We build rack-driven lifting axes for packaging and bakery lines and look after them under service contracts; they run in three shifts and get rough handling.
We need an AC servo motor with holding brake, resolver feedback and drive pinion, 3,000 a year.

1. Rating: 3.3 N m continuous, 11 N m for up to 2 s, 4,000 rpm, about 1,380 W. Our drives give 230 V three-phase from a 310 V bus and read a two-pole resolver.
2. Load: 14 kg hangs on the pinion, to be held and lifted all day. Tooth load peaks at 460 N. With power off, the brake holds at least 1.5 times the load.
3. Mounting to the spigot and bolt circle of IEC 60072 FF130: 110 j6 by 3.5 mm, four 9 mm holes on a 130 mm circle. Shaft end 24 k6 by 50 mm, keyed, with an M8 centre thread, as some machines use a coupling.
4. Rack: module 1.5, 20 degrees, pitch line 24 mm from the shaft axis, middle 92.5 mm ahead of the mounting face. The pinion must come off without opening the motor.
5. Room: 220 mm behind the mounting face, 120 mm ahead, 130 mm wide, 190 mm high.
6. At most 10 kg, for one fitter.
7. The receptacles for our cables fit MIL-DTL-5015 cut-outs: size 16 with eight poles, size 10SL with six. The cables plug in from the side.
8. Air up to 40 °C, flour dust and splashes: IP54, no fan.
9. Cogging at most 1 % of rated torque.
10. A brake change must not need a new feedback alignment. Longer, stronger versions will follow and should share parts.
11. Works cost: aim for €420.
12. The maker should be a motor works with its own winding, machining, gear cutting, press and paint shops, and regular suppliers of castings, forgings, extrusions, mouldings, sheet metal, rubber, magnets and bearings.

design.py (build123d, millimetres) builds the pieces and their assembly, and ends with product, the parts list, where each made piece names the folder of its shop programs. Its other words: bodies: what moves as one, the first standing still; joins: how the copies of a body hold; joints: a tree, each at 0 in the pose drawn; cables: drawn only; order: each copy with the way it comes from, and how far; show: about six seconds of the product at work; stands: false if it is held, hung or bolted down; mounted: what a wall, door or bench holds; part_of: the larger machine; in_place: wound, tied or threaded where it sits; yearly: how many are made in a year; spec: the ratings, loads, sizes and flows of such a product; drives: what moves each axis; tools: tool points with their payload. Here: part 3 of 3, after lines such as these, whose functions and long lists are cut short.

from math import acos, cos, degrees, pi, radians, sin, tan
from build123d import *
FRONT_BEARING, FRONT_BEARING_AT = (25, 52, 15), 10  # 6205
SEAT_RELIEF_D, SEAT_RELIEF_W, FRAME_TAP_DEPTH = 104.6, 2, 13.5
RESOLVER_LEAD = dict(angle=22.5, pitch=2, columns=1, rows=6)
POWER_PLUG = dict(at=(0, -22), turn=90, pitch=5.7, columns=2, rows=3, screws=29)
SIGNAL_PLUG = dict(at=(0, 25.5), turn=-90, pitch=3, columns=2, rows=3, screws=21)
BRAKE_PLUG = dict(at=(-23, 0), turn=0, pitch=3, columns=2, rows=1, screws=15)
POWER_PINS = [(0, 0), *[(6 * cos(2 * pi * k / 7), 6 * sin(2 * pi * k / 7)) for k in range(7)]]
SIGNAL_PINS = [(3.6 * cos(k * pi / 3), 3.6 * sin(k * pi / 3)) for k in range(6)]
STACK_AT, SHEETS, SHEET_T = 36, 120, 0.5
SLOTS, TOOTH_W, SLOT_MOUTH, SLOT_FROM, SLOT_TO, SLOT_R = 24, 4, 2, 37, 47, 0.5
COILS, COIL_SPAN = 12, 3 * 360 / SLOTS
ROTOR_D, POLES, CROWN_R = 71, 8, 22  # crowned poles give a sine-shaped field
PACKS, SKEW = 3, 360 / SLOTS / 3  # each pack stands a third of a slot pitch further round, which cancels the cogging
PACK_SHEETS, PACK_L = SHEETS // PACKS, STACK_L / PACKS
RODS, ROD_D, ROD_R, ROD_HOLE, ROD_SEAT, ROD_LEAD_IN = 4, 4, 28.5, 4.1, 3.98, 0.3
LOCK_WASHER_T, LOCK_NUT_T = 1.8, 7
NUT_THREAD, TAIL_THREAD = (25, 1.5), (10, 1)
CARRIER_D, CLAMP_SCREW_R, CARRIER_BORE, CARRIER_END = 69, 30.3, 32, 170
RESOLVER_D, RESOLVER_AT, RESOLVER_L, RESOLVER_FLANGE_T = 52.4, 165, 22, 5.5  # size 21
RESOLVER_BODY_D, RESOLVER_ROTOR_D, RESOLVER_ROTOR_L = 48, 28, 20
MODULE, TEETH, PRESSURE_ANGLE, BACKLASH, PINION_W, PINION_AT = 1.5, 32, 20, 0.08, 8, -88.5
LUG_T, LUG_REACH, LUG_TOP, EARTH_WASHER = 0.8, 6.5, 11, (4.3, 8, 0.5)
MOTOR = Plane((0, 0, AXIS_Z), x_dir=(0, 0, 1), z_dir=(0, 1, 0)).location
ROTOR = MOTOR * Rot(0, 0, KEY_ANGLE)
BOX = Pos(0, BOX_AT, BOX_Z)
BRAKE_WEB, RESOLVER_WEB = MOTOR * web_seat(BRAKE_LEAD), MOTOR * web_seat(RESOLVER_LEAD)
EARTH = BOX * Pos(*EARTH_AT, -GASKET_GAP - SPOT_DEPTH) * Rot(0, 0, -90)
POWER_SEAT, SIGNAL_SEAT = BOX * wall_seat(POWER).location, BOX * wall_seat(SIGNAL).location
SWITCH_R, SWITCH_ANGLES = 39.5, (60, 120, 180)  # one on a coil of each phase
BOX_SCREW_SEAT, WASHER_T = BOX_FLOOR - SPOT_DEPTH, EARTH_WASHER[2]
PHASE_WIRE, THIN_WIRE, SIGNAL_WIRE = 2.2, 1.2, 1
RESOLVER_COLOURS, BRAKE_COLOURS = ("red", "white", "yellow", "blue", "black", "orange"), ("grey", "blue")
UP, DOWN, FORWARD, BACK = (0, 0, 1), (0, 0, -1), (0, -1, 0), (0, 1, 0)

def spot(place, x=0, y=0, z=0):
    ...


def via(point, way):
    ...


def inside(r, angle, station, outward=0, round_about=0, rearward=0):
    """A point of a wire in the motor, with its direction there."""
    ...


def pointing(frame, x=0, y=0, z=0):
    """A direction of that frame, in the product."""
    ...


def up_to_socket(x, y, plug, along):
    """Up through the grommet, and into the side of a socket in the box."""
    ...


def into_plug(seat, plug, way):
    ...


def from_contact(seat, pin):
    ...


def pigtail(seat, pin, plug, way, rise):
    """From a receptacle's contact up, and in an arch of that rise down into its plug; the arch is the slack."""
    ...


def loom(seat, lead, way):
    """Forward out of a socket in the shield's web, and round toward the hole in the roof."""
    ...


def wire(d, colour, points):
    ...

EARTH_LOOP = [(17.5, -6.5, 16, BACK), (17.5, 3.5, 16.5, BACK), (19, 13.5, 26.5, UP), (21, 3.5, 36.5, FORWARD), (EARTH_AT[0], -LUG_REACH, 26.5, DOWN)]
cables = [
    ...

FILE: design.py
    # From the power receptacle to its two plugs
    *[wire(d, colour, pigtail(POWER_SEAT, POWER_PINS[pin], plug, way, 8)) for d, colour, pin, plug, way in (
        (PHASE_WIRE, "black", 4, POWER_PLUG, 4), (PHASE_WIRE, "white", 3, POWER_PLUG, 2), (PHASE_WIRE, "red", 2, POWER_PLUG, 3),
        (THIN_WIRE, "yellow", 5, POWER_PLUG, 0), (THIN_WIRE, "yellow", 0, POWER_PLUG, 1), (THIN_WIRE, "blue", 1, BRAKE_PLUG, 1), (THIN_WIRE, "grey", 7, BRAKE_PLUG, 0))],
    # Protective earth, from its contact in a loop to the lug: it is the longest, so the last to part
    wire(PHASE_WIRE, "#7fae2a", [from_contact(POWER_SEAT, POWER_PINS[6]),
                                 *[via(spot(BOX, x, y, z), way) for x, y, z, way in EARTH_LOOP], via(spot(EARTH, LUG_REACH, 0, WASHER_T + LUG_TOP), DOWN)]),
    # Resolver: excitation, sine and cosine, two wires each; its own leads, its loom, and from the signal receptacle to its plug
    *[wire(SIGNAL_WIRE, colour, [inside(RESOLVER_BODY_D / 2, RESOLVER_LEAD["angle"] + (way - 2.5) * 3, RESOLVER_AT + 14, outward=1),
                                 inside(CARRIER_D / 2 + 2.8, RESOLVER_LEAD["angle"] + (way - 2.5) * 2.6, CARRIER_END, outward=0.55, rearward=-0.85), *into_plug(RESOLVER_WEB, RESOLVER_LEAD, way)])
      for way, colour in enumerate(RESOLVER_COLOURS)],
    *[wire(SIGNAL_WIRE, colour, [*loom(RESOLVER_WEB, RESOLVER_LEAD, way), *up_to_socket(8, 3 - 1.2 * way, SIGNAL_PLUG, 1.2 * (way - 2.5))]) for way, colour in enumerate(RESOLVER_COLOURS)],
    *[wire(SIGNAL_WIRE, colour, pigtail(SIGNAL_SEAT, pin, SIGNAL_PLUG, way, 6)) for colour, pin, way in zip(RESOLVER_COLOURS, SIGNAL_PINS, (2, 0, 1, 3, 5, 4))],
]


# ---------------------------------------------------------------- product


def named(piece, count, first=1):
    return [f"{piece}-{k}" for k in range(first, first + count)]


def put(copies, way, travel):
    return {"put": copies if isinstance(copies, list) else [copies], "from": way, "travel": travel}


def made(folder, material, finish, **more):
    return {"folder": folder, "material": material, "finish": finish, **more}


def bought(name, material, finish, **more):
    return {"bought": name, "material": material, "finish": finish, **more}


def female(d, pitch, start, end):
    return {"male": False, "d": d, "pitch": pitch, "from": start, "to": end}


KEY_SIDE, WALL_SIDE, RIGHT = pointing(ROTOR, x=1), pointing(POWER_SEAT, z=1), (1, 0, 0)
BODY_PAINT, BOX_PAINT = "#3d3935 paint", "#626055 paint"
BRAKE = "spring-applied holding brake 24 V DC 12 W, 6 N m, 80 x 28"
RESOLVER = "frameless resolver size 21, 2 poles, 10 V 4.5 kHz"
POWER_RECEPTACLE = "circular receptacle with coupling thread 28.5 and square flange, holes 24.6, 8 pins, 400 V 22 A"
SIGNAL_RECEPTACLE = "circular receptacle with coupling thread M20 x 1.5 and square flange, holes 18.3, 6 pins, 50 V 5 A"
COIL_WIRE = "stator coil of enamelled copper wire 0.95, class F, 38 turns"
LEAD_PAIRS = ("Power", "Signal", "Brake", "Brake lead", "Resolver lead")
sheets, liners, wedges = named("Stator sheet", SHEETS), named("Slot liner", SLOTS), named("Slot wedge", SLOTS)
rotor_sheets, magnets, rods = named("Rotor sheet", SHEETS), named("Magnet", PACKS * POLES), named("Pole rod", RODS)
packs = [(named("Rotor sheet", PACK_SHEETS, k * PACK_SHEETS + 1), named("Magnet", POLES, k * POLES + 1)) for k in range(PACKS)]
switches, papers, tapes, balancing_screws = named("Thermal switch", 3), named("Phase paper", 2), named("Head tape", 2), named("Balancing screw", 2)
long_coils, short_coils = named("Long coil", COILS // 2), named("Short coil", COILS // 2)
coil_slots = {coil: [(2 * k + side) % SLOTS for side in (-2, 1)] for k, coil in enumerate(c for pair in zip(short_coils, long_coils) for c in pair)}
brake_parts = ["Brake plate-1", "Brake disc-1", "Brake armature-1", "Brake yoke-1", "Brake coil-1", *named("Brake spring", 6)]
power_parts = ["Power receptacle shell-1", "Power receptacle insert-1", *named("Power contact", len(POWER_PINS))]
signal_parts = ["Signal receptacle shell-1", "Signal receptacle insert-1", *named("Signal contact", len(SIGNAL_PINS))]

product = {
    "name": "Brushless AC servo motor with holding brake, resolver and pinion",
    "yearly": 3000,
    "pieces": {
        "Housing": made("housing", "aluminium 6063-T6", BODY_PAINT),
        "Front flange": made("front_flange", "aluminium A380", "#57503f paint"),
        "Rear shield": made("rear_shield", "aluminium A380", BODY_PAINT),
        "Rear cover": made("rear_cover", "aluminium A380", BODY_PAINT),
        "Terminal box": made("terminal_box", "aluminium A380", BOX_PAINT),
        "Lid": made("lid", "aluminium A380", BOX_PAINT),
        "Box gasket": made("box_gasket", "rubber NBR", "black rubber"),
        "Lid gasket": made("lid_gasket", "rubber NBR", "black rubber"),
        "Rating plate": made("rating_plate", "aluminium 5052-H32", "aluminium"),
        "Stator sheet": made("stator_sheet", "electrical steel M400-50A", "steel"),
        "Rotor sheet": made("rotor_sheet", "electrical steel M400-50A", "steel"),
        "Shaft": made("shaft", "alloy steel 42CrMo4", "steel"),
        "Seal collar": made("seal_collar", "bearing steel 100Cr6", "steel"),
        "End plate": made("end_plate", "aluminium 6061-T6", "aluminium"),
        "Resolver carrier": made("resolver_carrier", "aluminium 6061-T6", "aluminium"),
        "Output sleeve": made("output_sleeve", "steel C45", "steel"),
        "Pinion shaft": made("pinion_shaft", "steel C45", "steel"),
        "Pinion": made("pinion", "case-hardening steel 16MnCr5", "steel"),
        "Slot liner": bought("slot liner, aramid paper 0.25", "aramid paper", "#e8dfc0 plastic", grams=0.4),  # liners, wedges and phase papers are cut and folded from bought strip
        "Slot wedge": bought("slot wedge, channel of aramid paper 0.3", "aramid paper", "#d8d2b0 plastic", grams=0.2),
        "Phase paper": bought("phase insulation, aramid paper 0.25", "aramid paper", "#e8dfc0 plastic", grams=1.2, flexible=True),
        "Head tape": bought("glass cloth tape 16 wide, class F", "fabric", "#efe9d6 plastic", grams=1.5),
        "Long coil": bought(COIL_WIRE + ", outer tier", "copper", "copper", grams=55),  # the maker winds both kinds from bought wire
        "Short coil": bought(COIL_WIRE + ", inner tier", "copper", "copper", grams=53),
        "Thermal switch": bought("thermal switch, normally closed, 140 C", "PPS", "white plastic", grams=1),
        "Magnet": bought("ferrite block magnet Y33, 19.8 x 18 x 11", "ferrite", "#2b2b2e plastic", grams=19),
        "Pole rod": bought("hardened and ground rod 4 m6, cut to 67", "bearing steel 100Cr6", "steel"),
        "Dowel": {"bought": "ISO2338 3x10"},
        "Stator pin": {"bought": "ISO2338 4x8"},
        "Rotor key": bought("parallel key DIN 6885 A 4 x 4 x 8", "steel C45", "steel"),
        "Brake key": bought("parallel key DIN 6885 A 5 x 5 x 10", "steel C45", "steel"),
        "Output key": bought("parallel key DIN 6885 A 8 x 7 x 40", "steel C45", "steel"),
        "Shank key": bought("parallel key DIN 6885 A 8 x 7 x 25", "steel C45", "steel"),
        "Pinion key": bought("parallel key DIN 6885 AB 6 x 6, cut to 7.5", "steel C45", "steel"),
        "Rotor spring washer": bought("conical safety washer 25.6 x 36 x 1.8, pressed flat", "spring steel", "blackened steel"),
        "Rotor nut": bought("lock nut DIN 981 KM5", "steel C45", "steel", threads=[female(*NUT_THREAD, (0, 0, 0), (0, 0, LOCK_NUT_T))]),
        "Resolver nut": {"bought": "ISO4035 M10x1"},
        "Front bearing inner ring": {"bought": "BEARING 6205"},
        "Front bearing outer ring": {"bought": "BEARING 6205"},
        "Rear bearing inner ring": {"bought": "BEARING 6204"},
        "Rear bearing outer ring": {"bought": "BEARING 6204"},
        "Bore circlip": bought("circlip DIN 472 52 x 2", "spring steel", "blackened steel", flexible=True),
        "Hub circlip": bought("circlip DIN 471 17 x 1", "spring steel", "blackened steel", flexible=True),
        "Wave washer": bought("wave spring washer 38 x 46 x 0.5, four waves, 3.2 high when free, 185 N at 2, for a 6204 bearing", "spring steel", "blackened steel", flexible=True),
        "Shaft seal": bought("shaft seal 29 x 38 x 4, FKM", "rubber FKM", "black rubber"),
        "Flange O-ring": {"bought": "ORING 102x1.5"},
        "Shield O-ring": {"bought": "ORING 99x1.5"},
        "Cover O-ring": {"bought": "ORING 102x1.5"},
        "Brake hub": bought("brake hub, hexagon 26, bore 17 with keyway", "steel C45", "steel"),
        "Brake disc": bought(BRAKE, "friction lining", "#6b4a2f plastic", grams=30),
        "Brake plate": bought(BRAKE, "steel", "zinc steel", grams=98),
        "Brake armature": bought(BRAKE, "steel", "zinc steel", grams=118),
        "Brake yoke": bought(BRAKE, "steel", "zinc steel", grams=370),
        "Brake coil": bought(BRAKE, "copper", "copper", grams=85),
        "Brake spring": bought(BRAKE, "spring steel", "steel", grams=0.6),
        "Resolver stator": bought(RESOLVER, "steel", "aluminium", grams=125),
        "Resolver rotor": bought(RESOLVER, "steel", "copper", grams=55),
        "Resolver clamp": bought("synchro clamp for M3", "stainless steel 303", "stainless steel"),
        "Grommet": bought("rubber grommet 22 x 25", "rubber NBR", "black rubber"),
        "Power socket": bought("6-way panel socket, pitch 5.7, keyed, 600 V 23 A", "PA6-GF30 V0", "white plastic", grams=7),
        "Power plug": bought("6-way crimp plug with latch, pitch 5.7, keyed, 600 V 23 A", "PA6-GF30 V0", "white plastic", grams=5),
        "Signal socket": bought("6-way panel socket, pitch 3, keyed, 250 V 5 A", "PA6-GF30 V0", "black plastic", grams=2),
        "Signal plug": bought("6-way crimp plug with latch, pitch 3, keyed, 250 V 5 A", "PA6-GF30 V0", "black plastic", grams=1),
        "Brake socket": bought("2-way panel socket, pitch 3, keyed, 250 V 5 A", "PA6-GF30 V0", "black plastic", grams=1.2),
        "Brake plug": bought("2-way crimp plug with latch, pitch 3, keyed, 250 V 5 A", "PA6-GF30 V0", "black plastic", grams=0.4),
        "Brake lead socket": bought("2-way snap-in socket, pitch 2, keyed, 100 V 3 A", "PA6-GF30 V0", "white plastic", grams=1),
        "Brake lead plug": bought("2-way crimp plug with latch, pitch 2, keyed, 100 V 3 A", "PA6-GF30 V0", "white plastic", grams=0.3),
        "Resolver lead socket": bought("6-way snap-in socket, pitch 2, keyed, 100 V 3 A", "PA6-GF30 V0", "white plastic", grams=2.4),
        "Resolver lead plug": bought("6-way crimp plug with latch, pitch 2, keyed, 100 V 3 A", "PA6-GF30 V0", "white plastic", grams=0.7),
        "Earth lug": bought("earth ring terminal M4, bent 90 degrees, 1.5 mm2", "copper", "tin"),
        "Power receptacle shell": bought(POWER_RECEPTACLE, "aluminium", "#8f7d4a paint", grams=16),
        "Power receptacle insert": bought(POWER_RECEPTACLE, "PBT-GF30 V0", "black plastic", grams=6),
        "Power contact": bought(POWER_RECEPTACLE, "brass", "gold", grams=0.6),
        "Power receptacle gasket": bought("flange gasket, size 16", "rubber NBR", "black rubber"),
        "Signal receptacle shell": bought(SIGNAL_RECEPTACLE, "aluminium", "#8f7d4a paint", grams=10),
        "Signal receptacle insert": bought(SIGNAL_RECEPTACLE, "PBT-GF30 V0", "black plastic", grams=3),
        "Signal contact": bought(SIGNAL_RECEPTACLE, "brass", "gold", grams=0.2),

        "Signal receptacle gasket": bought("flange gasket, size 10SL", "rubber NBR", "black rubber"),
        "Warning label": bought("self-adhesive label 15 x 42", "PET", "#c9908c plastic"),
        "Plate rivet": bought("hammer drive rivet 2 x 4", "steel", "zinc steel"),
        "Cover sealing washer": bought("bonded seal washer 4.5 x 7 x 1, steel with NBR lip", "steel", "zinc steel"),
        "Receptacle sealing washer": bought("bonded seal washer 3.1 x 6.3 x 1, steel with NBR lip", "steel", "zinc steel"),
        "Earth washer": bought("serrated lock washer DIN 6798 A 4.3", "spring steel", "zinc steel"),
        "Flange screw": {"bought": "ISO4762 M4x16"},
        "Shield screw": {"bought": "ISO4762 M4x16"},
        "Cover screw": {"bought": "ISO4762 M4x16"},
        "Box screw": {"bought": "ISO4762 M4x10"},
        "Brake screw": {"bought": "ISO4762 M4x30"},
        "Carrier screw": {"bought": "ISO7380 M3x12"},
        "Clamp screw": {"bought": "ISO4762 M3x8"},
        "Socket screw": {"bought": "ISO4762 M4x8"},
        "Receptacle screw": {"bought": "ISO4762 M3x8", "finish": "zinc steel"},
        "Lid screw": {"bought": "ISO7045 M4x12"},
        "Earth screw": {"bought": "ISO7045 M4x8"},
        "Balancing screw": {"bought": "ISO4026 M4x4"},  # the balancing machine says how many and where: one in each plane is drawn
        "Sleeve set screw": {"bought": "ISO4026 M5x14"},
        "Shank set screw": {"bought": "ISO4026 M8x12"},
    },
    "bodies": {
        "frame": ["Housing-1"],
        "rotor": ["Shaft-1", *named("Rotor key", 2), *named("End plate", 2), *balancing_screws, *rods, *rotor_sheets, *magnets, "Rotor spring washer-1", "Rotor nut-1",
                  "Front bearing inner ring-1", "Rear bearing inner ring-1", "Seal collar-1", "Brake key-1", "Brake hub-1", "Hub circlip-1", "Brake disc-1", "Resolver rotor-1", "Resolver nut-1",
                  "Output key-1", "Output sleeve-1", "Sleeve set screw-1", "Pinion shaft-1", "Shank key-1", "Shank set screw-1", "Pinion key-1", "Pinion-1"],
    },
    "joins": [
        *[[a, b, "glue"] for a, b in zip(sheets, sheets[1:])],  # bonded on a mandrel in the slots, so that no seam shorts the sheets
        *[[sheet, "Housing-1", "press"] for sheet in sheets[:-round(SEAT_RELIEF_W / SHEET_T)]],  # the housing is shrunk on at 160 C
        ["Stator pin-1", "Housing-1", "press"],
        *[[liner, sheets[SHEETS // 2], "glue"] for liner in liners],  # varnish bonds them to every sheet
        *[[coil, parts[slot], "glue"] for coil, slots in coil_slots.items() for slot in slots for parts in (liners, wedges)],
        *[[switch, short_coils[angle * COILS // 720], "glue"] for switch, angle in zip(switches, SWITCH_ANGLES)],  # laced on, then varnished
        *[[sheet, "Long coil-1", "glue"] for sheet in papers + tapes],  # varnish bonds them to every coil
        *[[dowel, seat, "press"] for dowel, seat in zip(named("Dowel", 3), ("Housing-1", "Housing-1", "Rear shield-1"))],
        *[[rivet, "Housing-1", "press"] for rivet in named("Plate rivet", 4)],
        ["Warning label-1", "Housing-1", "glue"],
        ["Shaft seal-1", "Front flange-1", "press"],
        *[[rod, plate, "press"] for rod in rods for plate in named("End plate", 2)],
        *[[a, b, "glue"] for pack, _ in packs for a, b in zip(pack, pack[1:])],  # a film of resin, cured under pressure
        *[[magnet, pack[PACK_SHEETS // 2], "glue"] for pack, blocks in packs for magnet in blocks],  # each is glued to every sheet of its pack
        ["Front bearing inner ring-1", "Shaft-1", "press"],
        ["Rear bearing inner ring-1", "Shaft-1", "press"],
        ["Bore circlip-1", "Front flange-1", "snap"],
        ["Seal collar-1", "Shaft-1", "press"],
        ["Hub circlip-1", "Shaft-1", "snap"],
        ["Pinion key-1", "Pinion shaft-1", "press"],
        ["Pinion-1", "Pinion shaft-1", "press"],
        *[[f"{kind} lead socket-1", "Rear shield-1", "snap"] for kind in ("Brake", "Resolver")],
        *[[f"{kind} plug-1", f"{kind} socket-1", "snap"] for kind in LEAD_PAIRS],
        *[[screw, seat, "glue"] for screw, seat in (("Sleeve set screw-1", "Output sleeve-1"), ("Shank set screw-1", "Output sleeve-1"), *zip(balancing_screws, named("End plate", 2)),
                                                   ("Rotor nut-1", "Shaft-1"), ("Resolver nut-1", "Shaft-1"))],  # threadlocker
    ],
    "joints": [{"name": "shaft", "type": "hinge", "on": "frame", "moves": "rotor", "at": spot(MOTOR, z=FRONT_BEARING_AT + FRONT_BEARING[2] / 2), "axis": BACK}],
    "drives": [{"joint": "shaft", "by": ["Long coil-1", "Magnet-1"], "rated": 3.3, "peak": 11, "speed": 4000 * 6, "brake": True}],  # the brake is drawn applied; in use its armature lifts 0.2
    # The payload is what rated torque holds on the pitch circle; lifting it takes 3.7 N m, a third of the peak
    "tools": [{"on": "Pinion-1", "at": spot(MOTOR, y=MODULE * TEETH / 2, z=PINION_AT - PINION_W / 2), "payload_kg": 14}],
    "cables": cables,
    "order": [
        {"group": "stator", "steps": [
            {"put": [sheets[0]]}, *[put(sheet, BACK, 5) for sheet in sheets[1:]],
            put(liners, BACK, 70), put(wedges, BACK, 70),  # the inserting machine draws wedges and coils in together
            {"put": long_coils, "in_place": "wound"}, {"put": papers, "in_place": "threaded"}, {"put": short_coils, "in_place": "wound"},
            {"put": tapes, "in_place": "wound"}, put(switches, BACK, 10)]},
        {"group": "flange", "steps": [{"put": ["Front flange-1"]}, put("Shaft seal-1", BACK, 30), put("Seal collar-1", BACK, 35), put("Flange O-ring-1", BACK, 20),
                                      put(["Front bearing inner ring-1", "Front bearing outer ring-1"], BACK, 25), put("Bore circlip-1", BACK, 10)]},
        *[{"group": f"pack {k + 1}", "steps": [{"put": [pack[0]]}, *[put(sheet, way, 5) for sheet in pack[1:]], put(blocks, way, 25)]}
          for k, ((pack, blocks), way) in enumerate(zip(packs, (BACK, BACK, FORWARD)))],
        {"group": "rotor", "steps": [
            {"put": ["Shaft-1"]}, put("Rotor key-1", KEY_SIDE, 10), put("End plate-1", BACK, 170), put(rods, BACK, 80), *[put(f"@pack {k + 1}", BACK, 160) for k in range(PACKS)],
            put("Rotor key-2", KEY_SIDE, 10), put("End plate-2", BACK, 100), put("Rotor spring washer-1", BACK, 90), put("Rotor nut-1", BACK, 90),
            put("Balancing screw-1", FORWARD, 10), put("Balancing screw-2", BACK, 10),  # balanced in two planes to G2.5, with half keys
            put(["Rear bearing inner ring-1", "Rear bearing outer ring-1"], BACK, 80),
            put("@flange", FORWARD, 85)]},  # the press bears on the collar, so that no force passes the balls
        {"group": "shield", "steps": [{"put": ["Rear shield-1"]}, put("Dowel-3", BACK, 15), put("Shield O-ring-1", FORWARD, 25),
                                      put(["Brake lead socket-1", "Resolver lead socket-1"], FORWARD, 45), put("Wave washer-1", FORWARD, 20)]},
        {"group": "cover", "steps": [{"put": ["Rear cover-1"]}, put("Cover O-ring-1", FORWARD, 10)]},
        {"group": "box", "steps": [{"put": ["Terminal box-1"]}, put("Grommet-1", UP, 50)]},
        {"group": "pinion", "steps": [{"put": ["Pinion shaft-1"]}, put(["Pinion key-1", "Shank key-1"], KEY_SIDE, 10), put("Pinion-1", FORWARD, 25)]},
        {"put": ["Housing-1"]}, put("@stator", FORWARD, 110), put("Stator pin-1", UP, 15), put("Dowel-1", FORWARD, 10), put("Dowel-2", BACK, 10),
        put("@rotor", FORWARD, 185), put(named("Flange screw", 8), FORWARD, 30),
        put("@shield", BACK, 80), put(named("Shield screw", 8), BACK, 40),
        {"put": ["Brake key-1"], "path": [[5 * v for v in KEY_SIDE], [0, 60, 0]]}, put("Brake hub-1", BACK, 60), put("Hub circlip-1", BACK, 50),
        put(brake_parts, BACK, 60), put(named("Brake screw", 3), BACK, 40),
        put("Resolver carrier-1", BACK, 35), put(named("Carrier screw", 3), BACK, 20), put(["Resolver stator-1", "Resolver rotor-1"], BACK, 30), put("Resolver nut-1", BACK, 10),
        put(named("Resolver clamp", 3), BACK, 25), put(named("Clamp screw", 3), BACK, 25), put(["Brake lead plug-1", "Resolver lead plug-1"], BACK, 25), put("@cover", BACK, 35),
        put(named("Cover sealing washer", 4), BACK, 30), put(named("Cover screw", 4), BACK, 30),
        put("Box gasket-1", UP, 10), put("@box", UP, 10), put(named("Earth washer", 5), UP, 55), put(named("Box screw", 4), UP, 55),
        put(["Power socket-1", "Signal socket-1", "Brake socket-1"], UP, 40), put(named("Socket screw", 6), UP, 40),
        put(["Power receptacle gasket-1", "Signal receptacle gasket-1"], WALL_SIDE, 10), put(power_parts, WALL_SIDE, 15), put(signal_parts, WALL_SIDE, 15),
        *[{"put": named("Receptacle sealing washer", 8)[row::2], "path": [WALL_SIDE, aside, [25 * v for v in WALL_SIDE]]} for row, aside in enumerate((UP, DOWN))],  # past the thread, then in
        put(named("Receptacle screw", 8), WALL_SIDE, 30),
        put("Earth lug-1", UP, 50), put("Earth screw-1", UP, 55), put(["Power plug-1", "Signal plug-1", "Brake plug-1"], UP, 30),
        put("Lid gasket-1", UP, 10), put("Lid-1", UP, 10), put(named("Earth washer", 4, 6), UP, 10), put(named("Lid screw", 4), UP, 20),
        put("Rating plate-1", RIGHT, 10), put(named("Plate rivet", 4), RIGHT, 10), put("Warning label-1", RIGHT, 10),
        put("Output key-1", KEY_SIDE, 10), put("Output sleeve-1", FORWARD, 45), put("Sleeve set screw-1", KEY_SIDE, 15), put("@pinion", FORWARD, 35), put("Shank set screw-1", KEY_SIDE, 15),
    ],
    "show": [{"move": {"shaft": 90}, "seconds": 1}, {"move": {"shaft": 180}, "seconds": 1}, {"move": {"shaft": 900}, "seconds": 2.5, "steady": True}, {"move": {"shaft": 720}, "seconds": 1.5}],
    "stands": False,
    "mounted": ["Front flange-1"],
    "part_of": "machine axis",
    "spec": {
        "grams": 9000,
        "volts": 230, "watts": 1380, "ip": 54,
        "mates": [["Front flange-1", "PCD 130"], ["Shaft-1", "M8"]],
        "loads": [{"joint": "shaft", "newton_metres": 11}, {"on": "Pinion-1", "newtons": 460, "way": DOWN}],
    },
}
